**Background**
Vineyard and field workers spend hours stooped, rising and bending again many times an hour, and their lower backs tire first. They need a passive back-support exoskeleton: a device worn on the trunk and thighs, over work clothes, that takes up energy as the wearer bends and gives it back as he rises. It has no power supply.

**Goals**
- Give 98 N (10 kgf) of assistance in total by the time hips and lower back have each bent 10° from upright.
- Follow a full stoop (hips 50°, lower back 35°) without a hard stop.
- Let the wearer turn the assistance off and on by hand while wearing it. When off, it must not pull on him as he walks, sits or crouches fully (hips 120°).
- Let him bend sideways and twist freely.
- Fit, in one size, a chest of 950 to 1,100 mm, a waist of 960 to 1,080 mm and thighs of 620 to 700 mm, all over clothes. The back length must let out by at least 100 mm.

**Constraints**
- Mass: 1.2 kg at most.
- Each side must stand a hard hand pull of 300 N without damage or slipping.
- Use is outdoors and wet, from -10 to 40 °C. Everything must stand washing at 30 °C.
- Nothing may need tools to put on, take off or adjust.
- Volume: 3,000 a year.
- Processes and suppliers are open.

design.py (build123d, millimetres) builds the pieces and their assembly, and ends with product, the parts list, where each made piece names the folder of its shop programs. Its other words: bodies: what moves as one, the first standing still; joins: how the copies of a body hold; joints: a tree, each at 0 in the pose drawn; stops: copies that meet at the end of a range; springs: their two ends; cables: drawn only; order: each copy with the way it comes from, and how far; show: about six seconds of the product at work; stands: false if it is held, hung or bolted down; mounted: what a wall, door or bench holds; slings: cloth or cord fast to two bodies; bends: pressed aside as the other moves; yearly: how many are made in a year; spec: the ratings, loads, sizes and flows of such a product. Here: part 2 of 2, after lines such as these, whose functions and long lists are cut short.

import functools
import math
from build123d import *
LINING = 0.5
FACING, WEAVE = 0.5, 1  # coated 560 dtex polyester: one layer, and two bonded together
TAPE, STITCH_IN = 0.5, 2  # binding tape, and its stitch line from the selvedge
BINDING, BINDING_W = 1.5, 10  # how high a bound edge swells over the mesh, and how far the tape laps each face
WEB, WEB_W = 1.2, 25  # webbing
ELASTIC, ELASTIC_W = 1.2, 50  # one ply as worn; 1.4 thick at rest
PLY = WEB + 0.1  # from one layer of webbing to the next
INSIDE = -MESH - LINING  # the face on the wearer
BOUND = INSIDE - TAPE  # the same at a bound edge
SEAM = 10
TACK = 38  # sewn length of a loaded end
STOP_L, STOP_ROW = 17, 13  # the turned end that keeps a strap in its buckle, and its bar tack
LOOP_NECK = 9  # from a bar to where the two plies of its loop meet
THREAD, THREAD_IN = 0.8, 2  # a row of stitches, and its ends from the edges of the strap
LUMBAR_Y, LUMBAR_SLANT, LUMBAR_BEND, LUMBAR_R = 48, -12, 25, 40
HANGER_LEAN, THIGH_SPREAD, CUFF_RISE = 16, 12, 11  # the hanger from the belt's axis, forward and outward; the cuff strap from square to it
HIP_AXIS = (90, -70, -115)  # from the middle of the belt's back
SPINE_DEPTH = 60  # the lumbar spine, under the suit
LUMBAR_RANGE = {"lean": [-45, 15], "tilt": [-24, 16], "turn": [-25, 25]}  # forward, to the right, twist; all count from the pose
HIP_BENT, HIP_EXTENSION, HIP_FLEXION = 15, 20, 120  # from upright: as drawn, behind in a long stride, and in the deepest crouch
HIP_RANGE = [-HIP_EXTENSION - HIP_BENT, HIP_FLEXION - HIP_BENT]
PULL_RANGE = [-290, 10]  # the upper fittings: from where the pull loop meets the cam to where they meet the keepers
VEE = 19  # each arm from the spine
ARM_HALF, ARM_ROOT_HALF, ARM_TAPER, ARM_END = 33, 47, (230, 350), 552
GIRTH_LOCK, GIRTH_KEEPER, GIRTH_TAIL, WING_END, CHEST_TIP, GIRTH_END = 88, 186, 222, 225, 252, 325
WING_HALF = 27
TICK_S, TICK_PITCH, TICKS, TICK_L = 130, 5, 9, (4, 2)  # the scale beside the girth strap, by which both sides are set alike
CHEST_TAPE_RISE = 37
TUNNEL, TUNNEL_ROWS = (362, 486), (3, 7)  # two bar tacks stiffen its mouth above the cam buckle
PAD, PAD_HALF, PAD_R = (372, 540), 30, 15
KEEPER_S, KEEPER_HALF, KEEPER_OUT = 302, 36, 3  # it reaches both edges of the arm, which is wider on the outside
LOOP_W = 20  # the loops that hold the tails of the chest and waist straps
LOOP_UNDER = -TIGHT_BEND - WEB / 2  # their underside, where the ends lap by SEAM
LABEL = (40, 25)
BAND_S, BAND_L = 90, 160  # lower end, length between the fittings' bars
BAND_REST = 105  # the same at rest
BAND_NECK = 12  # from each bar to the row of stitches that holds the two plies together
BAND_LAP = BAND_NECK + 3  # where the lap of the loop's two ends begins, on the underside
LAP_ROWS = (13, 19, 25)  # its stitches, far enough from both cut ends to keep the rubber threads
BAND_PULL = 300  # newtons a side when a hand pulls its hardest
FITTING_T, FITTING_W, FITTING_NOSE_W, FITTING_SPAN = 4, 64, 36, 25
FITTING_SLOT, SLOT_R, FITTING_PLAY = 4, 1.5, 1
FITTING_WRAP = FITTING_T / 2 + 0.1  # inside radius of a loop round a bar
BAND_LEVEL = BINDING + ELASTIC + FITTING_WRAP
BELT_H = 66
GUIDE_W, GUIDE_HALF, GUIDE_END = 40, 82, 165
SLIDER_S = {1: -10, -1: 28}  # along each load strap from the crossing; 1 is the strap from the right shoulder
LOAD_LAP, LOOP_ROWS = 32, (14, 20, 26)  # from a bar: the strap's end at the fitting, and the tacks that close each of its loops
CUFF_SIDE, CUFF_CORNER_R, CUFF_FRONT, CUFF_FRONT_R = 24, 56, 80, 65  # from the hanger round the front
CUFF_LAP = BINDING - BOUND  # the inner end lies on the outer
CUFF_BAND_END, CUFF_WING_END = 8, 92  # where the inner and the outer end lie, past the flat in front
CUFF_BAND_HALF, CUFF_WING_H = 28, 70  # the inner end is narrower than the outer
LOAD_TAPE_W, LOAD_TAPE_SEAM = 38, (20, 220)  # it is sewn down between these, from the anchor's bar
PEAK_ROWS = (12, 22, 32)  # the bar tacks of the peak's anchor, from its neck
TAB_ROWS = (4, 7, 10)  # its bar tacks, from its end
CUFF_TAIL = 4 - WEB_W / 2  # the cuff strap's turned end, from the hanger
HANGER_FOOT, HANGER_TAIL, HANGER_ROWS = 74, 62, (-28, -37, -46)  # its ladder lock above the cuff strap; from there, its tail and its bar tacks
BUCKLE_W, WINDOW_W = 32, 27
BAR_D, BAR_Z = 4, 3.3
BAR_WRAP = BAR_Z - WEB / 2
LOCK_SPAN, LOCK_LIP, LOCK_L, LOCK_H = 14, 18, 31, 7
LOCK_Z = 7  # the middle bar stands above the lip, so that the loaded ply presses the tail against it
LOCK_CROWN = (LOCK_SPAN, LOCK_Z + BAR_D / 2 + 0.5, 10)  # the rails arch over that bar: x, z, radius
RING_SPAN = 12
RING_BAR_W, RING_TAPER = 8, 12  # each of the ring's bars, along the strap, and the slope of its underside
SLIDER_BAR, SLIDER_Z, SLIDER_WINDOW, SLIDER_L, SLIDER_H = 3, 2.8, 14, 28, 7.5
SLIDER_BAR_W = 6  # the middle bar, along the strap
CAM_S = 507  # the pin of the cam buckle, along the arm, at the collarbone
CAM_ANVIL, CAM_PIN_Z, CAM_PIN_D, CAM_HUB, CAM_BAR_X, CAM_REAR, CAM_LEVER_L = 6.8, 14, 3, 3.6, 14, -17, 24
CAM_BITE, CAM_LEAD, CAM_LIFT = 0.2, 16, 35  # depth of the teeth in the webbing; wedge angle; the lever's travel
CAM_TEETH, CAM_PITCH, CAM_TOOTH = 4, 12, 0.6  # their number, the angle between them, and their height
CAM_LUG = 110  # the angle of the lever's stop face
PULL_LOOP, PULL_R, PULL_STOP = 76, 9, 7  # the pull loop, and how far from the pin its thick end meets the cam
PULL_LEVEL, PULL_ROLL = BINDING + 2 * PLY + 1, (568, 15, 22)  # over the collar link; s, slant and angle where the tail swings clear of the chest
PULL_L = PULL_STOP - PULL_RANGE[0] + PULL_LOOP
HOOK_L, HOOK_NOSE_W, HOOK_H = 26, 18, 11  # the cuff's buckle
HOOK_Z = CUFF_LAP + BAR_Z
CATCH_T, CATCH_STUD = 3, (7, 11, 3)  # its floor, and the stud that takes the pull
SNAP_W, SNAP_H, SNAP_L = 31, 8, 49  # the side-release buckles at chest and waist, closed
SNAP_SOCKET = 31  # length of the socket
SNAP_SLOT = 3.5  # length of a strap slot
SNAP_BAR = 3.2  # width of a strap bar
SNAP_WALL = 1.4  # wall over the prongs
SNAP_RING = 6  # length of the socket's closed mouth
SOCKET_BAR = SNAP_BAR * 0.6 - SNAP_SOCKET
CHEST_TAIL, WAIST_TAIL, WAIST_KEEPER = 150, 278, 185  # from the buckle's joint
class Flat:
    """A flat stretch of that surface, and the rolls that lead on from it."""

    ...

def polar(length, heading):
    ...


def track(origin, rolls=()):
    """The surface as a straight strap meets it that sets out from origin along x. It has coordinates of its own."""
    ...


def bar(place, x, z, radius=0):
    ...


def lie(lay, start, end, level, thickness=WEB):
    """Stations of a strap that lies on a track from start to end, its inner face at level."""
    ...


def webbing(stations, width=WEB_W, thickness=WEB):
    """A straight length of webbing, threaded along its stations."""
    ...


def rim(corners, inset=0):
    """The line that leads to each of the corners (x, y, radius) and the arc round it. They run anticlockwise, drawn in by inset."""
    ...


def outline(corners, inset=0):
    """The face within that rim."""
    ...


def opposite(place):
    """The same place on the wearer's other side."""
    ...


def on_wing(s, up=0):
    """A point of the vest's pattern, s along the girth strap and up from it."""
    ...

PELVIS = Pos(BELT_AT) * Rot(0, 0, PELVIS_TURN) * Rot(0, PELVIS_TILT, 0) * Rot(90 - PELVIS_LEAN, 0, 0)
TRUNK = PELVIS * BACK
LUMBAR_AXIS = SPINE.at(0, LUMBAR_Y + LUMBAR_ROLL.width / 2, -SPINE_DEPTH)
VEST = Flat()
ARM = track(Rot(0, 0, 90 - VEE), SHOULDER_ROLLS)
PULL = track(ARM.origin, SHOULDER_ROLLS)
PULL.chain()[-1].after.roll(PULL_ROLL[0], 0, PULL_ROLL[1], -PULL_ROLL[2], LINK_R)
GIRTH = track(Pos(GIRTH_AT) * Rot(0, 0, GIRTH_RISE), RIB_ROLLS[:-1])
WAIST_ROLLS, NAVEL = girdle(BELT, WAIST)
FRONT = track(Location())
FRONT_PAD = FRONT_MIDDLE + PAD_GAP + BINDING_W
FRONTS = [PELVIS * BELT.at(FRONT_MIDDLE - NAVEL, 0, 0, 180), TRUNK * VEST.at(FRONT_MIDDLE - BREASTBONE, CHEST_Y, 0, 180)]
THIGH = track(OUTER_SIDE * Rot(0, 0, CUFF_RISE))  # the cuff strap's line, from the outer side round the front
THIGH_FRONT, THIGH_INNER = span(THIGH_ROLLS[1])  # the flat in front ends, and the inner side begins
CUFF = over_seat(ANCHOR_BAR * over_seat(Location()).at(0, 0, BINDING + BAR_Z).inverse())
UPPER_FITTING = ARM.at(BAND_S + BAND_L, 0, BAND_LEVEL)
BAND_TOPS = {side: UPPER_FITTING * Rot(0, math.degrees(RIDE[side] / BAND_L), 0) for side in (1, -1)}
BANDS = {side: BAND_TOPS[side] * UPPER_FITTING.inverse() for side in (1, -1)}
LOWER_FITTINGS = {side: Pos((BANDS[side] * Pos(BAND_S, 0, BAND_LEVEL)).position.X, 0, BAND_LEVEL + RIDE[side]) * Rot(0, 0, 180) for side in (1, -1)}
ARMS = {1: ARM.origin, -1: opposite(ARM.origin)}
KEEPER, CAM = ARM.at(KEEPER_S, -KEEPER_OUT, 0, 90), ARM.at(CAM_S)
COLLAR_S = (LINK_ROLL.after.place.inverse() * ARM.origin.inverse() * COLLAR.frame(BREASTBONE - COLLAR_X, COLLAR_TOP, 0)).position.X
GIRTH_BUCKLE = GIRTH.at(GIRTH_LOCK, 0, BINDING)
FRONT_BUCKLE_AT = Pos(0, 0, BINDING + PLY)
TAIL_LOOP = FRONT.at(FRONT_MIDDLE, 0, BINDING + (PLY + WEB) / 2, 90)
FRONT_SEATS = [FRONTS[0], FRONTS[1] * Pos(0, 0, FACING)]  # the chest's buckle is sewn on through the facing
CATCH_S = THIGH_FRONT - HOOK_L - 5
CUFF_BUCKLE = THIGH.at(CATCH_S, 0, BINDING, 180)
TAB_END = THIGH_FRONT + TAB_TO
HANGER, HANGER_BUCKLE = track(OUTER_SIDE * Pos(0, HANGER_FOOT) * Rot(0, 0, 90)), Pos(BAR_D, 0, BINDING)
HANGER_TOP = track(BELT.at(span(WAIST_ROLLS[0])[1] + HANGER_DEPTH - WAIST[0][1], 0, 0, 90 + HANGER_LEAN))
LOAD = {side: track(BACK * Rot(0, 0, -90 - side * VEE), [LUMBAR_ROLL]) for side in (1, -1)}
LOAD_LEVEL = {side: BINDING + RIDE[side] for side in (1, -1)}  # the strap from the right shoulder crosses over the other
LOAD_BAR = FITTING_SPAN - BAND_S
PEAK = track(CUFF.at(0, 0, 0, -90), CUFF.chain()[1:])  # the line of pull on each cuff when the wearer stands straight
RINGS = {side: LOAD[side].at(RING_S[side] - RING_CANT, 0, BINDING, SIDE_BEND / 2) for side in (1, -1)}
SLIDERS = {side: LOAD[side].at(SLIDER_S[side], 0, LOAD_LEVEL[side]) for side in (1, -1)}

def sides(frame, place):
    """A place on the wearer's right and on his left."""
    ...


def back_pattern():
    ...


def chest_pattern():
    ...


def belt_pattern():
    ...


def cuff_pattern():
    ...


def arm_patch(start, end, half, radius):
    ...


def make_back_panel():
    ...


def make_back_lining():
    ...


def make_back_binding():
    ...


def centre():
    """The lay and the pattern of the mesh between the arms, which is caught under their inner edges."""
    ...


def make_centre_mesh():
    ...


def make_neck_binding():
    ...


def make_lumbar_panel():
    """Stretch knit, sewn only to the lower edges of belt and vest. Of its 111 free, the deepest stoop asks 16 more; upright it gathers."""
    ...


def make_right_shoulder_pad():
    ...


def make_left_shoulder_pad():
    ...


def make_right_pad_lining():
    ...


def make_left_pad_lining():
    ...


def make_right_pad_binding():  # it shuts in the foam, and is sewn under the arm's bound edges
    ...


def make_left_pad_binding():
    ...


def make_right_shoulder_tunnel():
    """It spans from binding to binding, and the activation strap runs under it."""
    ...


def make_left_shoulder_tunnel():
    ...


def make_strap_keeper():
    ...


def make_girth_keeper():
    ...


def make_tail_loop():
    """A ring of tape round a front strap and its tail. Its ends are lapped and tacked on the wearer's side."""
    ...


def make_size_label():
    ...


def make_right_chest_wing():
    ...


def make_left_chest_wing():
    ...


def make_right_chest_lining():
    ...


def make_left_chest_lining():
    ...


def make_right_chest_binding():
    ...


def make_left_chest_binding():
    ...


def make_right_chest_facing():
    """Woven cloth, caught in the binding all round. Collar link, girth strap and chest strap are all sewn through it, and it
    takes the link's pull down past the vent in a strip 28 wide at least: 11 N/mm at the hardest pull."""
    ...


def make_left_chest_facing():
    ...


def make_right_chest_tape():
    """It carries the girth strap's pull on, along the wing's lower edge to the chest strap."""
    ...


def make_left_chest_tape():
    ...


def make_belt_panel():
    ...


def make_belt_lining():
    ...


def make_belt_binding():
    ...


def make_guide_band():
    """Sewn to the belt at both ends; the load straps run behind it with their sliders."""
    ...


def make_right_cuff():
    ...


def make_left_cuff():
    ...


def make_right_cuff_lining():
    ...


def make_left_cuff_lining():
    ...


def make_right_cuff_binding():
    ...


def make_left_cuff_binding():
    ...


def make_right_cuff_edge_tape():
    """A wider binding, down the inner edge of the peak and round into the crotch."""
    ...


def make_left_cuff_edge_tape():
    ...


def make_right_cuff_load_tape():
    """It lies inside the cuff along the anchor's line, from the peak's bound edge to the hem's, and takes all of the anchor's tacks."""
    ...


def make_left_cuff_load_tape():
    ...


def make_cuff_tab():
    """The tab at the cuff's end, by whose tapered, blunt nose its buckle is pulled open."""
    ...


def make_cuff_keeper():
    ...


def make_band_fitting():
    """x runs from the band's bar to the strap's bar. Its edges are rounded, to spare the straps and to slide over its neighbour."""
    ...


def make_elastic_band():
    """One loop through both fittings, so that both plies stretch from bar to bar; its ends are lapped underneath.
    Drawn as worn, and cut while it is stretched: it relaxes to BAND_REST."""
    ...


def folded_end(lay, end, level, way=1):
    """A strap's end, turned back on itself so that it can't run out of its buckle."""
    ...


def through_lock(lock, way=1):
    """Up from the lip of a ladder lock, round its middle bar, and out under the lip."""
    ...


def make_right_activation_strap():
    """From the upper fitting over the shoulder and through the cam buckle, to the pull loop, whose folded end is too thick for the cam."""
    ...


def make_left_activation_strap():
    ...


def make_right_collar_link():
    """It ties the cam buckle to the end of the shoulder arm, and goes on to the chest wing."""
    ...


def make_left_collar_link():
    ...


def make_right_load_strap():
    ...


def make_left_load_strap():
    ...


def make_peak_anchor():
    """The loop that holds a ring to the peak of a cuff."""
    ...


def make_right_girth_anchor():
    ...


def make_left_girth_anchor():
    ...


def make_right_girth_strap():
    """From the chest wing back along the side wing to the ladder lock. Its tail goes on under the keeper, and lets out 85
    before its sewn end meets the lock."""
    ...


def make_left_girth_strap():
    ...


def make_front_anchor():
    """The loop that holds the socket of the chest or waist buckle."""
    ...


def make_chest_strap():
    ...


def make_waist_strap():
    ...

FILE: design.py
def make_hanger_anchor():
    """It holds the hanger's ladder lock, and runs on down the side of the cuff, under the cuff's strap."""
    foot = BINDING_W + 4 - CUFF_BAND_HALF - HANGER_FOOT
    with BuildPart() as anchor:
        add(webbing(
            lie(HANGER, foot, -24, 0) + lie(HANGER, -17, -5, BINDING) + bar(HANGER_BUCKLE, 0, BAR_Z, BAR_WRAP)
            + lie(HANGER, -8, -17.5, BINDING + PLY) + lie(HANGER, -24.5, -TACK - 12, PLY)))
    return anchor.part


def hanger_way():
    """The hanger's stations from the belt to the lip of its ladder lock; then the flat that its tail lies on, and the tail's end and level."""
    belt, lip, free = Flat(HANGER.origin.inverse() * HANGER_TOP.origin), BAR_D + LOCK_L, -BELT_H / 2 - 8
    along, _, drop = belt.point(free, 0, BINDING)
    slope = math.degrees(math.atan2(BINDING - drop, along - lip))
    tail = Flat(Pos(lip, 0, BINDING + WEB / 2) * Rot(0, slope, 0) * Pos(0, 0, -WEB / 2))
    return lie(belt, BELT_H / 2 - 4, free, BINDING) + lie(HANGER, lip, lip - 4, BINDING), tail, HANGER_TAIL - lip + 6, PLY + 0.3


def make_hanger_strap():
    """From the side of the belt down to the ladder lock on the cuff."""
    down, tail, end, level = hanger_way()
    with BuildPart() as strap:
        add(webbing(
            down + through_lock(HANGER_BUCKLE)
            + bar(HANGER_BUCKLE, LOCK_L + 0.5, PLY + WEB / 2) + folded_end(tail, end, level)))
    return strap.part


def make_cuff_strap():
    """Sewn to the outer side of the cuff, through the hanger's anchor, and threaded through the catch of its buckle. It takes up 115, and lets out 110."""
    root, lip = -WEB_W / 2, CATCH_S - LOCK_LIP
    with BuildPart() as strap:
        add(webbing(
            lie(THIGH, root, lip, WEB)[:-1] + through_lock(CUFF_BUCKLE * Rot(0, 0, 180), -1)
            + lie(THIGH, lip - 4, CUFF_SIDE - 2, BINDING + PLY)[:-1] + folded_end(THIGH, CUFF_TAIL, BINDING + PLY, -1)))
    return strap.part


def make_cuff_anchor():
    """The loop that holds the hook of the buckle to the cuff's inner end."""
    start, level = THIGH_FRONT + CUFF_BAND_END, CUFF_LAP + BINDING
    with BuildPart() as anchor:
        add(webbing(
            lie(THIGH, TAB_END, start, level) + bar(CUFF_BUCKLE * Rot(0, 0, 180), HOOK_L, HOOK_Z, -BAR_WRAP)
            + lie(THIGH, start, TAB_END, level + PLY)))
    return anchor.part


# ---- Bought buckles -------------------------------------------------------------------------------------------------------
def rails(*profile):
    """The two side rails of a buckle, from their side view."""
    with BuildPart(mode=Mode.PRIVATE) as pair:
        with BuildSketch(Plane.XZ.offset(WINDOW_W / 2)):
            add(outline(profile))
        extrude(amount=(BUCKLE_W - WINDOW_W) / 2, dir=(0, -1, 0))
        mirror(about=Plane.XZ)
    return pair.part


def across(width, *profile):
    """A bar of that side view, from rail to rail."""
    with BuildPart(mode=Mode.PRIVATE) as section:
        with BuildSketch(Plane.XZ):
            add(outline(profile))
        extrude(amount=width / 2, both=True)
    return section.part


def round_bar(x, z, d=BAR_D, width=WINDOW_W):
    return Solid.make_cylinder(d / 2, width, Plane((x, -width / 2, z), z_dir=(0, 1, 0)))


def lock_lip():
    under = PLY + WEB
    return across(WINDOW_W, (LOCK_LIP, under, 0.5), (LOCK_LIP + 6, under, 4), (LOCK_L, under + 2.5, 0.8), (LOCK_L - 1, LOCK_H, 0.8), (LOCK_LIP + 5, under + 3, 4), (LOCK_LIP, under + 3, 1))


def make_ladder_lock():
    with BuildPart() as lock:
        add(rails((-BAR_D, 0.3, 2), (LOCK_LIP + 4, 0.3, 5), (LOCK_L, 4, 1), (LOCK_L, LOCK_H, 1), LOCK_CROWN, (-BAR_D, LOCK_H, 3)))
        add([round_bar(0, BAR_Z), round_bar(LOCK_SPAN, LOCK_Z), lock_lip()])
    return lock.part


def make_strap_ring():
    """It takes a band's whole pull, so its bars are deep and its corners round. Their undersides rise outward."""
    run = RING_BAR_W - BAR_D / 2
    under, rise = BAR_Z - BAR_D / 2, run * math.tan(math.radians(RING_TAPER))
    with BuildPart() as loop:
        with BuildSketch(Plane.XY.offset(under)):
            with Locations((RING_SPAN / 2, 0)):
                RectangleRounded(RING_SPAN + 2 * run, WINDOW_W + 2 * BAR_D, BAR_D + 0.5)
                RectangleRounded(RING_SPAN - BAR_D, WINDOW_W, SLOT_R, mode=Mode.SUBTRACT)
        extrude(amount=BAR_D)
        fillet(loop.edges().group_by(Axis.Z)[0] + loop.edges().group_by(Axis.Z)[-1], BAR_D / 2 - 0.1)
        with BuildSketch(Plane.XZ):
            Polygon((-run, under + rise), (0, under), (RING_SPAN, under), (RING_SPAN + run, under + rise), (RING_SPAN + run, 0), (-run, 0), align=None)
        extrude(amount=BUCKLE_W, both=True, mode=Mode.SUBTRACT)
    return loop.part


def make_length_slider():
    """Its narrow slots kink the strap over the middle bar, where it holds by friction."""
    under = 3 * PLY
    with BuildPart() as slider:
        with BuildSketch(Plane.XY.offset(under)):
            RectangleRounded(SLIDER_L, BUCKLE_W, BAR_D)
            Rectangle(SLIDER_WINDOW, WINDOW_W, mode=Mode.SUBTRACT)
        extrude(amount=SLIDER_H - under)
        fillet(slider.edges().group_by(Axis.Z)[-1], 1)
        add(rails((-SLIDER_BAR, 1, 1), (SLIDER_BAR, 1, 1), (SLIDER_L / 2 - BAR_D, under + 1, 0.2), (BAR_D - SLIDER_L / 2, under + 1, 0.2)))
        with BuildSketch(Plane.XZ):
            with Locations((0, SLIDER_Z)):
                SlotOverall(SLIDER_BAR_W, SLIDER_BAR)
        extrude(amount=WINDOW_W / 2, both=True)
    return slider.part


def hook_plan(inset=0):
    """The V of the cuff's buckle, which points at the catch."""
    return outline([(x, side * width / 2, 2) for side in (-1, 1) for x, width in [(-HOOK_L - 3, BUCKLE_W + 1), (6 - HOOK_L, BUCKLE_W + 1), (1.5, HOOK_NOSE_W)][::-side]], inset)


def catch_stud(play=0):
    length, width, height = CATCH_STUD
    return Solid.make_box(length + 2 * play, width + 2 * play, height + play, Plane((-2 - length - play, -width / 2 - play, CATCH_T)))


def make_cuff_catch():
    """The adjusting half of the cuff's buckle: a V-shaped seat, with the stud that the hook drops over."""
    with BuildPart() as catch:
        add(rails((2, 0.3, 1), (LOCK_LIP + 4, 0.3, 5), (LOCK_L - 3, 4, 1), (LOCK_L - 3, LOCK_H, 1), LOCK_CROWN, (2, LOCK_H, 1)))
        add([round_bar(LOCK_SPAN, LOCK_Z), across(WINDOW_W, (LOCK_LIP, PLY + WEB, 0.5), (LOCK_L - 5, PLY + WEB, 1), (LOCK_L - 4, LOCK_H - 0.5, 1), (LOCK_LIP, LOCK_H - 1, 1))])
        with BuildSketch(Plane.XY.offset(0.3)):
            add(outline([(5, -BUCKLE_W / 2, 0.5), (5, BUCKLE_W / 2, 0.5), (9 - HOOK_L, BUCKLE_W / 2 + 3, 1), (9 - HOOK_L, -BUCKLE_W / 2 - 3, 1)]))
        extrude(amount=LOCK_H - 0.3)
        with BuildSketch(Plane.XY.offset(CATCH_T)):
            add(hook_plan(-0.3))
        extrude(amount=LOCK_H, mode=Mode.SUBTRACT)
        add(catch_stud())
    return catch.part


def make_cuff_hook():
    """The V-shaped half, which a magnet draws onto the catch."""
    with BuildPart() as hook:
        with BuildSketch(Plane.XY.offset(CATCH_T + 0.1)):
            add(hook_plan())
        extrude(amount=HOOK_H - CATCH_T - 0.1)
        chamfer(hook.edges().group_by(Axis.Z)[-1], 1)
        with BuildSketch():
            add(outline([(-12, -4.5, 1.5), (-12, 4.5, 1.5), (-HOOK_L, 10, 1), (-HOOK_L, -10, 1)]))
            with Locations((-HOOK_L - 4, 0)):
                Rectangle(8.5, WINDOW_W, align=(Align.MIN, Align.CENTER))
        extrude(amount=HOOK_H, mode=Mode.SUBTRACT)
        add(catch_stud(0.1), mode=Mode.SUBTRACT)
        add(round_bar(-HOOK_L, HOOK_Z))
    return hook.part


def at_pin(radius, angle, corner=0.2):
    """A corner of a side view of the cam buckle, from its pin."""
    x, z = polar(radius, angle)
    return x, CAM_PIN_Z + z, corner


def make_cam_body():
    stop = CAM_LUG + CAM_LIFT
    with BuildPart() as body:
        add(rails((CAM_REAR, 0, 1), (CAM_BAR_X + 4, 0, 1.5), (CAM_BAR_X + 4, CAM_ANVIL, 2), (1, CAM_PIN_Z + 7, 5), (CAM_REAR + 6, CAM_PIN_Z + 4, 3), (CAM_REAR, CAM_ANVIL, 3)))
        add(across(WINDOW_W, (-12, 0, 0.5), (CAM_BAR_X - 6, 0, 0.5), (CAM_BAR_X - 6, CAM_ANVIL, 1), (-6.5, CAM_ANVIL, 4), (-12, 2, 0.5)))
        add(across(WINDOW_W, at_pin(CAM_HUB + 0.8, stop), at_pin(6.5, stop), at_pin(9.5, stop + 20, 1), at_pin(9.5, stop + 35, 0.5), at_pin(CAM_HUB + 0.8, stop + 35)))
        add(round_bar(CAM_BAR_X, BAR_Z))
        add(round_bar(0, CAM_PIN_Z, CAM_PIN_D, BUCKLE_W), mode=Mode.SUBTRACT)
    return body.part


def make_cam_lever():
    """The teeth stand on a spiral, so that the strap's pull drags ever higher ones in under the pin; lifting the lip frees them."""
    throw = (CAM_PIN_Z - CAM_ANVIL - WEB + CAM_BITE) / math.cos(math.radians(CAM_LEAD))
    rise, turns = math.tan(math.radians(CAM_LEAD)), [(k - 3) * CAM_PITCH / 2 for k in range(2 * CAM_TEETH + 1)]  # the second tooth bites first
    teeth = [at_pin(throw * math.exp(rise * math.radians(turn)) - CAM_TOOTH * (k % 2 == 0), CAM_LEAD - 90 + turn) for k, turn in enumerate(turns)]
    top, heel, throat = CAM_PIN_Z + CAM_HUB, at_pin(CAM_HUB - 0.5, 240), (7, CAM_PIN_Z + 1, 1.5)
    with BuildPart() as lever:
        add(round_bar(0, CAM_PIN_Z, 2 * CAM_HUB, WINDOW_W - 0.6))
        with BuildSketch(Plane.XZ):
            Polygon(*[(x, z) for x, z, _ in (heel, *teeth, throat)], align=None)
        extrude(amount=(WINDOW_W - 0.6) / 2, both=True)
        add(across(WINDOW_W - 0.6, teeth[0], teeth[-1], throat, (CAM_LEVER_L - 5, CAM_PIN_Z - 3, 3), (CAM_LEVER_L + 1, CAM_PIN_Z + 1, 0.8), (CAM_LEVER_L - 0.5, CAM_PIN_Z + 3, 0.8),
                   (CAM_LEVER_L - 5.5, CAM_PIN_Z, 2), (5, top + 2.5, 6), at_pin(6.3, CAM_LUG), at_pin(1, CAM_LUG), heel))
        add(round_bar(0, CAM_PIN_Z, CAM_PIN_D + 0.1), mode=Mode.SUBTRACT)
    return lever.part


def make_cam_pin():
    with BuildPart() as pin:
        add(round_bar(0, CAM_PIN_Z, CAM_PIN_D, BUCKLE_W + 1))
        chamfer(pin.edges().filter_by(GeomType.CIRCLE), 0.4)
    return pin.part


def make_side_release_buckle_socket():
    deep = SNAP_SOCKET - 1.6 * SNAP_BAR - SNAP_SLOT  # the pocket for the prongs
    with BuildPart() as socket:
        with BuildSketch():
            with Locations((-SNAP_SOCKET / 2, 0)):
                RectangleRounded(SNAP_SOCKET, SNAP_W, 0.1 * SNAP_W)
            for side in (-1, 1):  # bays where fingers reach the prongs
                with Locations((-SNAP_RING - 0.45 * (deep - SNAP_RING), side * SNAP_W * 0.62)):
                    Ellipse(0.42 * (deep - SNAP_RING), 0.27 * SNAP_W, mode=Mode.SUBTRACT)
        extrude(amount=SNAP_H)
        with BuildSketch(Plane.XZ):  # side view: thinner towards the strap
            Polygon((0, 0), (0, SNAP_H), (-deep * 0.7, SNAP_H), (-SNAP_SOCKET, 0.72 * SNAP_H), (-SNAP_SOCKET, 0.28 * SNAP_H), (-deep * 0.7, 0), align=None)
        extrude(amount=SNAP_W, both=True, mode=Mode.INTERSECT)
        fillet(socket.faces().sort_by(Axis.Z)[-1].edges() + socket.faces().sort_by(Axis.Z)[0].edges(), 0.06 * SNAP_H)
        with Locations((-deep / 2, 0, SNAP_H / 2)):
            Box(deep, 0.84 * SNAP_W, SNAP_H - 2 * SNAP_WALL, mode=Mode.SUBTRACT)
        with Locations((-SNAP_RING - 0.43 * (deep - SNAP_RING), 0, SNAP_H / 2)):  # the windows at the sides
            Box(0.86 * (deep - SNAP_RING), SNAP_W + 1, SNAP_H - 2 * SNAP_WALL, mode=Mode.SUBTRACT)
        with Locations((-SNAP_SOCKET + SNAP_BAR + SNAP_SLOT / 2, 0)):
            Box(SNAP_SLOT, WEB_W + 1, 3 * SNAP_H, mode=Mode.SUBTRACT)
    return socket.part


def make_side_release_buckle_plug():
    tip, base = SNAP_SOCKET - 1.6 * SNAP_BAR - SNAP_SLOT - 1, SNAP_L - SNAP_SOCKET
    arm, thick = 0.42 * SNAP_W - 0.2, 0.09 * SNAP_W
    with BuildPart() as plug:
        with BuildSketch(Plane.XY.offset(SNAP_WALL + 0.2)):
            for side in (-1, 1):  # prongs, each with a shoulder behind the socket's mouth
                with BuildLine():
                    Polyline((1, side * (arm - thick)), (1, side * arm), (-SNAP_RING - 0.2, side * arm), (-SNAP_RING - 0.2, side * SNAP_W / 2))
                    Spline((-SNAP_RING - 0.2, side * SNAP_W / 2), (-0.5 * (SNAP_RING + tip), side * 0.47 * SNAP_W), (-tip, side * 0.24 * SNAP_W))
                    Polyline((-tip, side * 0.24 * SNAP_W), (-tip, side * 0.17 * SNAP_W), (-0.5 * (SNAP_RING + tip), side * (arm - thick)), (1, side * (arm - thick)))
                make_face()
            with Locations((1 - tip * 0.42, 0)):
                Rectangle(tip * 0.84, 0.12 * SNAP_W)  # the guide between them
        extrude(amount=SNAP_H - 2 * SNAP_WALL - 0.4)
        with BuildSketch(Plane.XZ):  # side view of the half that stays outside
            Polygon((0.1, 0), (0.1, SNAP_H), (0.2 * base, SNAP_H), (base, 0.7 * SNAP_H), (base, 0.3 * SNAP_H), (0.2 * base, 0), align=None)
        extrude(amount=SNAP_W / 2, both=True)
        fillet(plug.edges().group_by(Axis.X)[-1].filter_by(Axis.Z), 0.1 * SNAP_W)
        with Locations(*[(base - SNAP_BAR - SNAP_SLOT / 2 - k * (SNAP_BAR + SNAP_SLOT), 0) for k in (0, 1)]):
            Box(SNAP_SLOT, WEB_W + 1, 3 * SNAP_H, mode=Mode.SUBTRACT)
    return plug.part


if __name__ == "__main__":
    arms, girths, thighs, hangers = sides(TRUNK, ARM.origin), sides(TRUNK, GIRTH.origin), sides(PELVIS, THIGH.origin), sides(PELVIS, HANGER.origin)
    loads = {side: PELVIS * LOAD[side].origin for side in (1, -1)}
    band, fitting, lock, ring_piece, slider, peak_anchor = make_elastic_band(), make_band_fitting(), make_ladder_lock(), make_strap_ring(), make_length_slider(), make_peak_anchor()
    cam_body, cam_lever, cam_pin = make_cam_body(), make_cam_lever(), make_cam_pin()
    socket, plug, front_anchor = make_side_release_buckle_socket(), make_side_release_buckle_plug(), make_front_anchor()
    catch, hook, cuff_strap, cuff_anchor, tab = make_cuff_catch(), make_cuff_hook(), make_cuff_strap(), make_cuff_anchor(), make_cuff_tab()
    strap_keeper, girth_keeper, cuff_keeper = make_strap_keeper(), make_girth_keeper(), make_cuff_keeper()
    hanger_strap, hanger_anchor, tail_loop = make_hanger_strap(), make_hanger_anchor(), make_tail_loop()
    assembly = Compound(children=[
        PELVIS * make_belt_panel(),  # Belt panel-1
        PELVIS * make_belt_lining(),  # Belt lining-1
        PELVIS * make_belt_binding(),  # Belt binding-1
        PELVIS * make_guide_band(),  # Guide band-1
        PELVIS * make_lumbar_panel(),  # Lumbar panel-1
        TRUNK * make_back_panel(),  # Back panel-1
        TRUNK * make_back_lining(),  # Back lining-1
        TRUNK * make_back_binding(),  # Back binding-1
        TRUNK * make_centre_mesh(),  # Centre mesh-1
        TRUNK * make_neck_binding(),  # Neck binding-1
        TRUNK * Pos(0, LABEL[1], INSIDE - LINING) * make_size_label(),  # Size label-1
        TRUNK * make_right_shoulder_pad(),  # Right shoulder pad-1
        TRUNK * make_left_shoulder_pad(),  # Left shoulder pad-1
        TRUNK * make_right_pad_lining(),  # Right pad lining-1
        TRUNK * make_left_pad_lining(),  # Left pad lining-1
        TRUNK * make_right_pad_binding(),  # Right pad binding-1
        TRUNK * make_left_pad_binding(),  # Left pad binding-1
        TRUNK * make_right_shoulder_tunnel(),  # Right shoulder tunnel-1
        TRUNK * make_left_shoulder_tunnel(),  # Left shoulder tunnel-1
        *[place * strap_keeper for place in [*sides(TRUNK, ARM.origin * KEEPER), FRONTS[0] * FRONT.at(WAIST_KEEPER, 0, 0, 90)]],  # Strap keeper
        TRUNK * make_right_chest_wing(),  # Right chest wing-1
        TRUNK * make_left_chest_wing(),  # Left chest wing-1
        TRUNK * make_right_chest_lining(),  # Right chest lining-1
        TRUNK * make_left_chest_lining(),  # Left chest lining-1
        TRUNK * make_right_chest_binding(),  # Right chest binding-1
        TRUNK * make_left_chest_binding(),  # Left chest binding-1
        TRUNK * make_right_chest_facing(),  # Right chest facing-1
        TRUNK * make_left_chest_facing(),  # Left chest facing-1
        TRUNK * make_right_chest_tape(),  # Right chest tape-1
        TRUNK * make_left_chest_tape(),  # Left chest tape-1
        arms[0] * make_right_collar_link(),  # Right collar link-1
        arms[1] * make_left_collar_link(),  # Left collar link-1
        *[place * cam_body for place in sides(TRUNK, ARM.origin * CAM)],  # Cam buckle body
        *[place * cam_lever for place in sides(TRUNK, ARM.origin * CAM)],  # Cam buckle lever
        *[place * cam_pin for place in sides(TRUNK, ARM.origin * CAM)],  # Cam buckle pin
        arms[0] * make_right_activation_strap(),  # Right activation strap-1
        arms[1] * make_left_activation_strap(),  # Left activation strap-1
        *[TRUNK * ARMS[side] * BANDS[side] * band for side in (1, -1)],  # Elastic band
        *[arm * UPPER_FITTING * Pos(0, 0, -FITTING_T / 2) * fitting for arm in arms],  # Band fitting
        *[TRUNK * ARMS[side] * LOWER_FITTINGS[side] * Pos(0, 0, -FITTING_T / 2) * fitting for side in (1, -1)],  # Band fitting
        loads[1] * make_right_load_strap(),  # Right load strap-1
        loads[-1] * make_left_load_strap(),  # Left load strap-1
        *[loads[side] * SLIDERS[side] * slider for side in (1, -1)],  # Length slider
        *[loads[side] * RINGS[side] * ring_piece for side in (-1, 1)],  # Strap ring
        *[place * peak_anchor for place in sides(PELVIS, PEAK.origin)],  # Peak anchor
        girths[0] * make_right_girth_anchor(),  # Right girth anchor-1
        girths[1] * make_left_girth_anchor(),  # Left girth anchor-1
        girths[0] * make_right_girth_strap(),  # Right girth strap-1
        girths[1] * make_left_girth_strap(),  # Left girth strap-1
        *[place * girth_keeper for place in sides(TRUNK, GIRTH.origin * GIRTH.at(GIRTH_KEEPER, 0, 0, 90))],  # Girth keeper
        *[place * lock for place in sides(TRUNK, GIRTH.origin * GIRTH_BUCKLE) + sides(PELVIS, HANGER.origin * HANGER_BUCKLE)],  # Ladder lock
        *[seat * front_anchor for seat in FRONT_SEATS],  # Front anchor
        FRONTS[0] * make_waist_strap(),  # Waist strap-1
        FRONTS[1] * make_chest_strap(),  # Chest strap-1
        *[front * TAIL_LOOP * tail_loop for front in FRONTS],  # Tail loop
        *[seat * FRONT_BUCKLE_AT * socket for seat in FRONT_SEATS],  # Side-release buckle socket
        *[seat * FRONT_BUCKLE_AT * plug for seat in FRONT_SEATS],  # Side-release buckle plug
        *[hanger * hanger_strap for hanger in hangers],  # Hanger strap
        *[hanger * hanger_anchor for hanger in hangers],  # Hanger anchor
        PELVIS * make_right_cuff(),  # Right cuff-1
        PELVIS * make_left_cuff(),  # Left cuff-1
        PELVIS * make_right_cuff_lining(),  # Right cuff lining-1
        PELVIS * make_left_cuff_lining(),  # Left cuff lining-1
        PELVIS * make_right_cuff_binding(),  # Right cuff binding-1
        PELVIS * make_left_cuff_binding(),  # Left cuff binding-1
        PELVIS * make_right_cuff_edge_tape(),  # Right cuff edge tape-1
        PELVIS * make_left_cuff_edge_tape(),  # Left cuff edge tape-1
        PELVIS * make_right_cuff_load_tape(),  # Right cuff load tape-1
        PELVIS * make_left_cuff_load_tape(),  # Left cuff load tape-1
        *[thigh * cuff_strap for thigh in thighs],  # Cuff strap
        *[thigh * cuff_anchor for thigh in thighs],  # Cuff anchor
        *[thigh * tab for thigh in thighs],  # Cuff tab
        *[thigh * THIGH.at(TAB_END + WEB_W / 2, 0, CUFF_LAP, 90) * cuff_keeper for thigh in thighs],  # Cuff keeper
        *[thigh * CUFF_BUCKLE * catch for thigh in thighs],  # Cuff buckle catch
        *[thigh * CUFF_BUCKLE * hook for thigh in thighs],  # Cuff buckle hook
    ])


# ---- The product ----------------------------------------------------------------------------------------------------------
# There is no motor, board or cable. The load runs from the chest wing by the collar link to the cam buckle, over the shoulder
# to the band, and by the load strap to the ring on the opposite cuff.
# A degree at the hip draws 2 mm of strap down the back, and a degree of the lumbar spine 1 mm: 230 from the pose to the deepest crouch.
# Each ply of a band has 112 that stretch, which gives 1.4 N/mm. Force a side: 12 N upright with the loops pulled right in (8 mm), 49 N
# at 34 mm (the rated 98 N for both), 79 N as drawn (55 mm), 150 N at 105 mm (95%), the most that work should ask. At 168 mm (150%, 240 N)
# the weave comes taut and spares the rubber. With the loops pulled right in, that is past a full stoop, at 40 deg of the spine and 57 of
# the hips; paid out by 117, never. With the levers lifted the straps pay out 290: the bands are slack on a seat (55 + 135), and
# in the deepest crouch (55 + 230).
# At 300 N a fitting sees 117 MPa in the corners of its slots, against a yield of 240.
def spot(place, *point):
    return [round(v, 2) for v in (place * Pos(*point)).position]


def way(place, *direction):
    return [round(v, 5) for v in (place * Pos(*direction)).position - place.position]


def made(finish, *names, material="fabric"):
    return {name: {"folder": name.lower().replace(" ", "_"), "material": material, "finish": finish} for name in names}


def bought(name, grams, material="pom", finish="black plastic"):
    return {"bought": name, "material": material, "finish": finish, "grams": grams}


def tape(edges, *names):
    grams = round(sum(edge.length for edge in edges) * TAPE_GRAMS / 1000, 1)
    return {name: bought(BINDING_TAPE, grams, "fabric", "#343638 fabric") for name in names}


def paired(*names):
    return [f"{hand} {name}" for name in names for hand in HANDS]


def copy_of(name, k):
    """The copy on the right (k = 0) or left. A mirrored piece is named in lower case."""
    return name if name[-1].isdigit() else f"{name}-{k + 1}" if name[0].isupper() else f"{HANDS[k]} {name}-1"


def both(*names):
    return [copy_of(name, k) for name in names for k in (0, 1)]


def lay_on(copies, place, *direction, travel=400):
    return {"put": copies, "from": way(place, *direction), "travel": travel}


def fold_on(*tapes):
    return [{"put": [copy], "in_place": "wound"} for copy in tapes]


HANDS = ["Right", "Left"]
BAND_GREY = "#94928e fabric"
CAM_AT, LOAD_AT = sides(TRUNK, ARM.origin * CAM), [PELVIS * LOAD[side].origin for side in (1, -1)]
PULL_AT, END_AT = ([TRUNK * ARMS[side] * places[side] for side in (1, -1)] for places in (BAND_TOPS, LOWER_FITTINGS))
THIGHS = PELVIS * Rot(HANGER_LEAN + CUFF_RISE, 0, 0)
RING_AT = (LOAD[-1].origin * RINGS[-1]).position
HIP_DRAW = math.radians(math.hypot(RING_AT.Y - HIP_AXIS[1], RING_AT.Z - HIP_AXIS[2]))  # strap a degree
LUMBAR_DRAW = math.radians((SPINE_DEPTH + BINDING + PLY) * math.cos(math.radians(VEE)))
STRETCH_RANGE = [BAND_REST - BAND_L - PULL_RANGE[1], round(HIP_DRAW * HIP_RANGE[1] + LUMBAR_DRAW * LUMBAR_RANGE["lean"][1])]  # a lower fitting, down the back
SEATED_DRAW = 135  # the same on a seat
# Buckles hold over twice the 150 N of a band at work, and a third more than the hardest pull. Their sizes, materials and weights are estimates
CAM_BUCKLE = "cam buckle 25 mm with sprung lever, holds 400 N"
CUFF_CLASP = "magnetic V-buckle 25 mm, holds 500 N"
SIDE_RELEASE = "side-release buckle 25 mm, acetal, holds 500 N"
BINDING_TAPE, TAPE_GRAMS = "polyester binding tape 25 mm, off the reel", 6  # a metre

bodies = {
    "pelvis": [],
    "trunk": [
        "Back panel-1", "Back lining-1", "Back binding-1", "Centre mesh-1", "Neck binding-1", "Size label-1",
        "Front anchor-2", "Chest strap-1", "Tail loop-2", "Side-release buckle socket-2", "Side-release buckle plug-2",
        *both("shoulder pad", "pad lining", "pad binding", "shoulder tunnel", "chest wing", "chest lining", "chest binding", "chest facing", "chest tape", "collar link"),
        *both("girth anchor", "girth strap", "Strap keeper", "Girth keeper", "Ladder lock", "Cam buckle body", "Cam buckle pin"),
    ],
}
joints = [
    # The wearer's spine is the joint, and his muscles hold it; the suit's knit panel bends and stretches with it.
    {"name": "lumbar", "type": "ball", "on": "pelvis", "moves": "trunk", "at": spot(PELVIS * LUMBAR_AXIS), "axis": way(PELVIS, 0, 1, 0),
     "range": LUMBAR_RANGE, "flexes": "Lumbar panel-1", "holds_by": "hand"},
]
slings, springs, stops = [["Lumbar panel-1", "pelvis", "trunk"]], [], []
# The upper load strap rides over the lower one's slider, and the cloth under that slider gives way to it.
bends = [[cloth, "Length slider-2"] for cloth in ("Right load strap-1", "Lumbar panel-1", "Belt binding-1")]
bends += [[cloth, ring_copy] for cloth in ("Belt binding-1", "Belt lining-1", "Lumbar panel-1") for ring_copy in both("Strap ring")]
# A seam goes through all layers, but a join names only two that touch. Where a buckle is "sewn", it hangs in a sewn loop; a strap
# that is "tied" is threaded round a bar, and held by the buckle's grip or, at a fitting, by the three rows of stitches that close its loop
joins = [[f"{a}-1", f"{b}-1", "sew"] for a, b in (
    ("Belt lining", "Belt panel"), ("Belt binding", "Belt panel"), ("Guide band", "Belt panel"), ("Lumbar panel", "Belt binding"), ("Lumbar panel", "Back binding"),
    ("Back lining", "Back panel"), ("Back binding", "Back panel"), ("Centre mesh", "Back binding"), ("Neck binding", "Centre mesh"), ("Size label", "Back lining"))]
joins.append(["Strap keeper-3", "Belt binding-1", "sew"])
for n, strap, anchor_pad, strap_pad in ((1, "Waist strap-1", "Belt panel-1", "Belt panel-1"), (2, "Chest strap-1", "Left chest facing-1", "Right chest facing-1")):
    joins += [[f"Front anchor-{n}", anchor_pad, "sew"], [f"Front anchor-{n}", f"Side-release buckle socket-{n}", "sew"],
              [strap, strap_pad, "sew"], [strap, f"Side-release buckle plug-{n}", "tie"], [f"Tail loop-{n}", strap, "tie"]]

for k, (hand, other) in enumerate([("right", "left"), ("left", "right")]):
    lower_fitting, hanger_lock = f"Band fitting-{k + 3}", f"Ladder lock-{k + 3}"
    lever, strap, hanger = (copy_of(name, k) for name in ("Cam buckle lever", "activation strap", "Hanger strap"))
    bodies[f"{hand} lever"] = [lever]
    bodies[f"{hand} band top"] = [copy_of("Band fitting", k), copy_of("Elastic band", k), strap]
    bodies[f"{hand} band end"] = [lower_fitting, copy_of("load strap", k), copy_of("Length slider", k)]
    bodies[f"{hand} thigh"] = [copy_of(name, k) for name in (
        "cuff", "cuff lining", "cuff binding", "cuff edge tape", "cuff load tape", "Strap ring", "Peak anchor", "Hanger anchor", hanger_lock,
        "Cuff strap", "Cuff anchor", "Cuff tab", "Cuff keeper", "Cuff buckle catch", "Cuff buckle hook")]
    joints += [
        # The wearer's hip is the joint: the hanger only bends with it, he can spread and turn it too, and in a squat the cuff
        # is pressed against the belt
        {"name": f"{hand} hip", "type": "hinge", "on": "pelvis", "moves": f"{hand} thigh", "at": spot(sides(PELVIS, Pos(HIP_AXIS))[k]), "axis": way(PELVIS, 1, 0, 0),
         "range": HIP_RANGE, "flexes": hanger, "holds_by": "hand"},
        # The strap runs round the shoulder, not straight, and pays out only while the lever is lifted and the body draws the bands down
        {"name": f"{hand} pretension", "type": "slide", "on": "trunk", "moves": f"{hand} band top", "at": spot(PULL_AT[k]), "axis": way(PULL_AT[k], 1, 0, 0),
         "range": PULL_RANGE, "after": {f"{band} stretch": SEATED_DRAW for band in (hand, other)}, "holds_by": [lever, strap]},
        # The lower fitting hangs between band and strap, and runs down the line of its own strap, as far as spine and opposite hip draw
        # it; that line is taken as straight
        {"name": f"{hand} stretch", "type": "slide", "on": "trunk", "moves": f"{hand} band end", "at": spot(END_AT[k]), "axis": way(LOAD_AT[k], 1, 0, 0),
         "range": STRETCH_RANGE, "holds_by": "load"},
        # A finger lifts the lever, and the buckle's own spring shuts it.
        {"name": f"{hand} release", "type": "hinge", "on": "trunk", "moves": f"{hand} lever", "at": spot(CAM_AT[k], 0, 0, CAM_PIN_Z), "axis": way(CAM_AT[k], 0, -1, 0),
         "range": [0, CAM_LIFT], "holds_by": "hand"},
    ]
    stops.append({"joint": f"{hand} release", "at": CAM_LIFT, "between": [lever, copy_of("Cam buckle body", k)]})
    # The load strap also stays behind the guide band, and slides round the ring when its length is set
    slings += [[copy_of("load strap", k), f"{hand} band end", f"{other} thigh"], [strap, f"{hand} band top", "trunk"], [hanger, "pelvis", f"{hand} thigh"]]
    bends.append([strap, lever])  # the teeth press into the webbing, and ride up when the loop is pulled
    springs.append({"copy": copy_of("Elastic band", k), "from": [f"{hand} band top", spot(PULL_AT[k])], "to": [f"{hand} band end", spot(END_AT[k])]})
    joins += [[copy_of(a, k), copy_of(b, k), "sew"] for a, b in (
        ("pad binding", "Back binding-1"), ("shoulder pad", "pad binding"), ("pad lining", "shoulder pad"),
        ("shoulder tunnel", "Back binding-1"), ("Strap keeper", "Back binding-1"),
        ("chest lining", "chest wing"), ("chest binding", "chest facing"), ("chest facing", "chest wing"), ("chest tape", "chest facing"),
        ("collar link", "Back binding-1"), ("collar link", "chest binding"), ("Cam buckle body", "collar link"),
        ("girth anchor", "Back panel-1"), ("Ladder lock", "girth anchor"), ("girth strap", "chest facing"), ("Girth keeper", "Back binding-1"),
        ("Hanger strap", "Belt binding-1"), ("Hanger anchor", "cuff"), ("Hanger anchor", hanger_lock),
        ("cuff lining", "cuff"), ("cuff binding", "cuff"), ("cuff edge tape", "cuff"), ("cuff load tape", "cuff binding"),
        ("load strap", "Length slider"), ("Peak anchor", "cuff binding"), ("Peak anchor", "Strap ring"), ("Cuff strap", "Hanger anchor"), ("Cuff keeper", "cuff binding"),
        ("Cuff anchor", "cuff binding"), ("Cuff anchor", "Cuff buckle hook"), ("Cuff tab", "Cuff anchor"))]
    joins += [[copy_of(a, k), copy_of(b, k), "tie"] for a, b in (
        ("girth strap", "Ladder lock"), ("Cuff strap", "Cuff buckle catch"), ("Hanger strap", hanger_lock),
        (lower_fitting, "load strap"), ("Band fitting", "activation strap"), ("Elastic band", "Band fitting"))]


# There are no wires: these strings are the rows of bonded polyester thread, size 92, in the loaded seams. A row across 25 webbing is
# a bar tack of 42 stitches; a row across a band is a zigzag. Three share the 150 N that a loop's seam takes at the hardest pull.
def sewn(body, frame, lines, side=1, finish="#3c3d40 fabric"):
    """Thread along x of the places of each line; side -1 puts it on the wearer's other side."""
    lines = [[frame * (place if side > 0 else opposite(place)) for place in line] for line in lines]
    return [{"d": THREAD, "finish": finish, "through": [[body, spot(place), way(place, 1, 0, 0)] for place in line]} for line in lines]


def rows(lay, spots, top, width=WEB_W):
    """A row across a strip at each of the spots along its track."""
    return [[lay.origin * lay.at(s, end * (width / 2 - THREAD_IN), top, 90) for end in (-1, 1)] for s in spots]


def edge_lines(lay, start, end, top, width=WEB_W):
    """A line along each edge of a strip."""
    steps = math.ceil((end - start) / (2 * SEAM))
    return [[lay.origin * lay.at(start + (end - start) * k / steps, edge * (width / 2 - THREAD_IN), top) for k in range(steps + 1)] for edge in (-1, 1)]


def tacks(start, way=1):
    return [start + way * TACK * part / 6 for part in (1, 3, 5)]


def keeper_rows(place, half):
    return rows(track(place), [end * (half - BINDING_W / 2) for end in (-1, 1)], BINDING + WEB)


BAND_FACE = BAND_LEVEL + FITTING_WRAP + ELASTIC
band_top_lines = rows(ARM, [BAND_S + BAND_L - BAND_NECK], BAND_FACE, ELASTIC_W)
band_end_lines = rows(ARM, [BAND_S + BAND_NECK], BAND_FACE, ELASTIC_W) + rows(ARM, [BAND_S + BAND_LAP + s for s in LAP_ROWS], BAND_FACE - 3 * ELASTIC, ELASTIC_W)
vest_lines = [
    # over the shoulder
    *keeper_rows(ARM.origin * KEEPER, KEEPER_HALF),
    *edge_lines(ARM, TUNNEL[0] + THREAD_IN, TUNNEL[1] - THREAD_IN, BINDING + WEAVE, 2 * (ARM_HALF - STITCH_IN)),
    *rows(ARM, [TUNNEL[1] - s for s in TUNNEL_ROWS], BINDING + WEAVE),
    *rows(ARM, tacks(ARM_END - BINDING_W - 4), BINDING + PLY + WEB),
    *rows(ARM, tacks(COLLAR_S), BINDING + WEB),
    *rows(PULL, [CAM_S + PULL_L - PULL_LOOP + s for s in (STOP_ROW, STOP_L)], PULL_LEVEL + 2 * PLY + WEB),
    # round the ribs
    *rows(GIRTH, tacks(0), WEB),
    *rows(GIRTH, tacks(GIRTH_LOCK - LOOP_NECK, -1), 2 * PLY + 0.1),
    *keeper_rows(GIRTH.origin * GIRTH.at(GIRTH_KEEPER, 0, 0, 90), WING_HALF),
    *rows(GIRTH, [GIRTH_TAIL - STOP_ROW], BINDING + 2 * PLY + WEB),
    *rows(GIRTH, tacks(GIRTH_END, -1), FACING + WEB),
    *edge_lines(GIRTH, CHEST_TIP + 2 * SEAM, GIRTH_END - THREAD_IN, FACING + WEB),
    *edge_lines(track(VEST.at(*on_wing(GIRTH_END), 0, CHEST_TAPE_RISE)), 2 * THREAD_IN, TACK, FACING + WEAVE),
]
# Knit can't be engraved: the scale is embroidered
tick_lines = [[GIRTH.origin * GIRTH.at(TICK_S + n * TICK_PITCH, BINDING_W - WING_HALF + up, 0, 90) for up in (0, TICK_L[n % 2])] for n in range(TICKS)]
_, hanger_tail, hanger_end, hanger_level = hanger_way()
belt_lines = [
    *rows(track(Location(), WAIST_ROLLS[:1]), tacks(GUIDE_END, -1), WEB, GUIDE_W),
    *rows(HANGER_TOP, tacks(-TACK / 2), BINDING + WEB),
    *rows(track(HANGER.origin * hanger_tail.place), [hanger_end - STOP_ROW], hanger_level + PLY + WEB),
]
cuff_lines = [
    *rows(PEAK, [LOOP_NECK + s for s in PEAK_ROWS], BINDING + PLY + WEB),
    *edge_lines(track(PEAK.origin, [*CUFF.chain()[::-1], CUFF.rolls[1]]), *LOAD_TAPE_SEAM, BOUND - WEAVE, LOAD_TAPE_W),
    *rows(HANGER, HANGER_ROWS, PLY + WEB),
    *rows(THIGH, tacks(-WEB_W / 2), 2 * WEB),
    *rows(THIGH, [CUFF_TAIL + STOP_ROW], BINDING + 2 * PLY + WEB),
    *rows(THIGH, [TAB_END - s for s in TAB_ROWS], CUFF_LAP + BINDING + PLY + WEB + WEAVE),
    *keeper_rows(THIGH.origin * THIGH.at(TAB_END + WEB_W / 2, 0, CUFF_LAP, 90), CUFF_BAND_HALF),
]
front_lines = rows(FRONT, tacks(SOCKET_BAR - LOOP_NECK, -1), PLY + WEB) + rows(FRONT, tacks(FRONT_PAD + 8), WEB)
loop_lines = rows(track(TAIL_LOOP), [0], LOOP_UNDER - PLY, LOOP_W)
seams = [
    *sewn("pelvis", FRONTS[0], front_lines + keeper_rows(FRONT.at(WAIST_KEEPER, 0, 0, 90), KEEPER_HALF) + rows(FRONT, [WAIST_TAIL - STOP_ROW], PLY + WEB)),
    *sewn("trunk", FRONT_SEATS[1], front_lines + rows(FRONT, [CHEST_TAIL - STOP_ROW], 2 * PLY + WEB)),
    *sewn("pelvis", FRONTS[0], loop_lines),
    *sewn("trunk", FRONTS[1], loop_lines),
]
for hand, side in (("right", 1), ("left", -1)):
    band_at, level = TRUNK * ARMS[side] * BANDS[side] * ARM.origin.inverse(), LOAD_LEVEL[side]
    load_lines = rows(LOAD[side], [LOAD_BAR + s for s in LOOP_ROWS], level + PLY + WEB) + rows(LOAD[side], [SLIDER_S[side] + s for s in LOOP_ROWS], level)
    seams += [
        *sewn(f"{hand} band top", band_at, band_top_lines, finish=BAND_GREY),
        *sewn(f"{hand} band top", TRUNK, rows(ARM, tacks(KEEPER_S - WEB_W / 2), PLY + WEB), side),
        *sewn(f"{hand} band end", band_at, band_end_lines, finish=BAND_GREY),
        *sewn(f"{hand} band end", PELVIS, load_lines),
        *sewn("trunk", TRUNK, vest_lines, side),
        *sewn("trunk", TRUNK, tick_lines, side, "white fabric"),
        *sewn("pelvis", PELVIS, belt_lines, side),
        *sewn(f"{hand} thigh", PELVIS, cuff_lines, side),
    ]

order = [
    {"put": ["Belt lining-1"]},
    lay_on(["Belt panel-1"], PELVIS, 0, 1, 0),
    *fold_on("Belt binding-1"),
    lay_on(["Lumbar panel-1"], PELVIS, 0, 0, -1, travel=60),
    *[lay_on([f"{name}-1"], TRUNK, 0, 0, 1) for name in ("Size label", "Centre mesh")],
    *[lay_on(both(name), TRUNK, 0, 1, 0) for name in ("pad lining", "shoulder pad")],
    *fold_on("Neck binding-1", *both("pad binding")),
    *[lay_on([f"{name}-1"], TRUNK, 0, 0, 1) for name in ("Back lining", "Back panel")],
    *[lay_on(both(name), TRUNK, 0, 0, -1) for name in ("chest lining", "chest wing", "chest facing", "chest tape")],
    *[lay_on(both(name), THIGHS, 0, -1, 0) for name in ("cuff load tape", "cuff lining", "cuff")],
    *fold_on("Back binding-1", *both("chest binding", "cuff edge tape", "cuff binding")),
]
for k, out in ((1, -1), (0, 1)):  # the left side first, as its band lies underneath
    order += [
        lay_on([copy_of(f"Cam buckle {part}", k) for part in ("body", "lever", "pin")], CAM_AT[k], 0, 0, 1, travel=60),
        lay_on([f"Ladder lock-{k + 1}"], TRUNK, out, 0, 1, travel=60),
        lay_on([f"Ladder lock-{k + 3}"], PELVIS, out, 0, 0, travel=60),
        lay_on([copy_of(f"Side-release buckle {part}", k) for part in ("socket", "plug")], FRONTS[k], 0, 0, 1, travel=60),
        lay_on([copy_of(f"Cuff buckle {part}", k) for part in ("catch", "hook")], THIGHS, out, 0, -1, travel=60),
        lay_on([copy_of(name, k) for name in ("Band fitting", f"Band fitting-{k + 3}", "Length slider", "Strap ring")], TRUNK, 0, 0, 1, travel=60),
    ]
order += [
    *[{"put": [copy], "in_place": "threaded"} for copy in both(
        "collar link", "girth anchor", "girth strap", "Front anchor", "Peak anchor", "Cuff anchor", "Cuff strap",
        "Hanger anchor", "Hanger strap", "Elastic band", "activation strap", "load strap", "Tail loop") + ["Waist strap-1", "Chest strap-1"]],
    lay_on(["Strap keeper-3"], FRONTS[0] * FRONT.at(WAIST_KEEPER), 0, 0, 1),
    lay_on(both("shoulder tunnel"), TRUNK, 0, 1, 0),
    lay_on(both("Strap keeper"), TRUNK, 0, 0, 1),
    lay_on(["Guide band-1"], PELVIS, 0, 0, 1),
    *[lay_on([copy_of("Girth keeper", k)], TRUNK, out, 0, 0) for k, out in enumerate((1, -1))],
    *[lay_on(both(name), THIGHS, 0, 0, -1) for name in ("Cuff tab", "Cuff keeper")],
]


def pose(spine, hips, pull, lift=0):
    """The wearer's posture, his right and left hip counted from upright, and his setting of the suit. Each lower fitting goes where
    its strap from the opposite thigh draws it, or hangs on a slack band."""
    move = {f"lumbar.{name}": angle for name, angle in zip(LUMBAR_RANGE, spine)}
    for hand, hip, other_hip in zip(("right", "left"), hips, hips[::-1]):
        stretch = round(max(HIP_DRAW * (other_hip - HIP_BENT) + LUMBAR_DRAW * spine[0], BAND_REST - BAND_L - pull))
        move |= {f"{hand} hip": hip - HIP_BENT, f"{hand} pretension": pull, f"{hand} release": lift, f"{hand} stretch": stretch}
    return move


STRAIGHT, STOOPED, REACHING, SQUATTING = (-LUMBAR_BEND, 0, -5), (10, 0, 0), (3, -10, 8), (-20, 0, 0)  # the spine's lean, tilt and turn
product = {
    "name": "Passive back-support exoskeleton",
    "yearly": 3000,
    "pieces": {
        **made("#26262c fabric", "Back panel", "Belt panel", *paired("chest wing", "cuff")),
        **made("#17171a fabric", "Centre mesh", "Lumbar panel", "Back lining", "Belt lining", "Cuff tab",
               *paired("pad lining", "chest lining", "cuff lining", "chest facing", "cuff load tape")),
        **made("#2a3650 fabric", *paired("shoulder tunnel")),
        **made("#1e1f22 fabric", "Guide band", "Strap keeper", "Girth keeper", "Cuff keeper", "Tail loop", "Peak anchor", "Front anchor", "Waist strap", "Chest strap", "Hanger strap",
               "Hanger anchor", "Cuff strap", "Cuff anchor", *paired("collar link", "chest tape", "activation strap", "load strap", "girth anchor", "girth strap")),
        **made(BAND_GREY, "Elastic band", material="rubber NR"),  # rubber threads in a polyester weave
        **made("white fabric", "Size label"),
        **made("black foam", *paired("shoulder pad"), material="foam"),
        **made("#1c5fe0 anodised", "Band fitting", material="aluminium 6061-T6"),
        **tape(rim(back_pattern()), "Back binding"),
        **tape(rim(centre()[1])[4:7], "Neck binding"),
        **tape(rim(belt_pattern()), "Belt binding"),
        **tape(rim(chest_pattern()), *paired("chest binding")),
        **tape(rim(cuff_pattern())[8:] + rim(cuff_pattern())[:4], *paired("cuff binding")),
        **tape(rim(arm_patch(*PAD, PAD_HALF, PAD_R)), *paired("pad binding")),
        **{name: bought("polyester binding tape 45 mm, off the reel", 2, "fabric", "#2a3650 fabric") for name in paired("cuff edge tape")},
        "Cam buckle body": bought(CAM_BUCKLE, 9),
        "Cam buckle lever": bought(CAM_BUCKLE, 5),
        "Cam buckle pin": bought(CAM_BUCKLE, 2, "brass", "brass"),
        "Side-release buckle socket": bought(SIDE_RELEASE, 3.2),
        "Side-release buckle plug": bought(SIDE_RELEASE, 2.8),
        "Cuff buckle catch": bought(CUFF_CLASP, 9),
        "Cuff buckle hook": bought(CUFF_CLASP, 9),
        "Ladder lock": bought("ladder lock 25 mm, acetal, holds 400 N", 3.8),
        "Length slider": bought("tri-glide slider 25 mm, acetal, holds 400 N", 2.2),
        "Strap ring": bought("rectangular strap ring 25 mm, heavy duty, acetal, holds 500 N", 2.8),
    },
    "bodies": bodies,  # each is cloth, and keeps its shape only on the wearer
    "joins": joins,
    "joints": joints,
    "stops": stops,
    "cables": seams,
    "slings": slings,
    "bends": bends,
    "springs": springs,
    "order": order,
    "show": [
        {"move": pose(STRAIGHT, (0, 0), 0), "seconds": 0.7},
        {"move": pose(STRAIGHT, (0, 0), PULL_RANGE[1]), "seconds": 0.4},
        {"move": pose(STOOPED, (30, 30), PULL_RANGE[1]), "seconds": 1.1},
        {"move": pose(REACHING, (22, 22), PULL_RANGE[1]), "seconds": 0.7},
        {"move": pose(STRAIGHT, (0, 0), PULL_RANGE[1]), "seconds": 0.9},
        {"move": pose(SQUATTING, (0, 0), 0, CAM_LIFT), "seconds": 0.4},
        {"move": pose(SQUATTING, (25, -HIP_EXTENSION), 0, CAM_LIFT), "seconds": 0.4},
        {"move": pose(SQUATTING, (-HIP_EXTENSION, 25), 0, CAM_LIFT), "seconds": 0.6},
        {"move": pose(SQUATTING, (0, 0), 0, CAM_LIFT), "seconds": 0.4},
        {"move": pose(SQUATTING, (65, 65), -140, CAM_LIFT), "seconds": 1.3},
    ],
    "stands": False,
    "mounted": ["Belt lining-1"],  # the wearer carries it, by belt, vest and cuffs
    "spec": {
        "grams": 1000,
        "use": "worn, outdoor, wet",
        "celsius": [-10, 40],
        "loads": [{"on": copy_of("Band fitting", k), "newtons": BAND_PULL, "way": way(PULL_AT[k], -1, 0, 0)} for k in (0, 1)],
    },
}
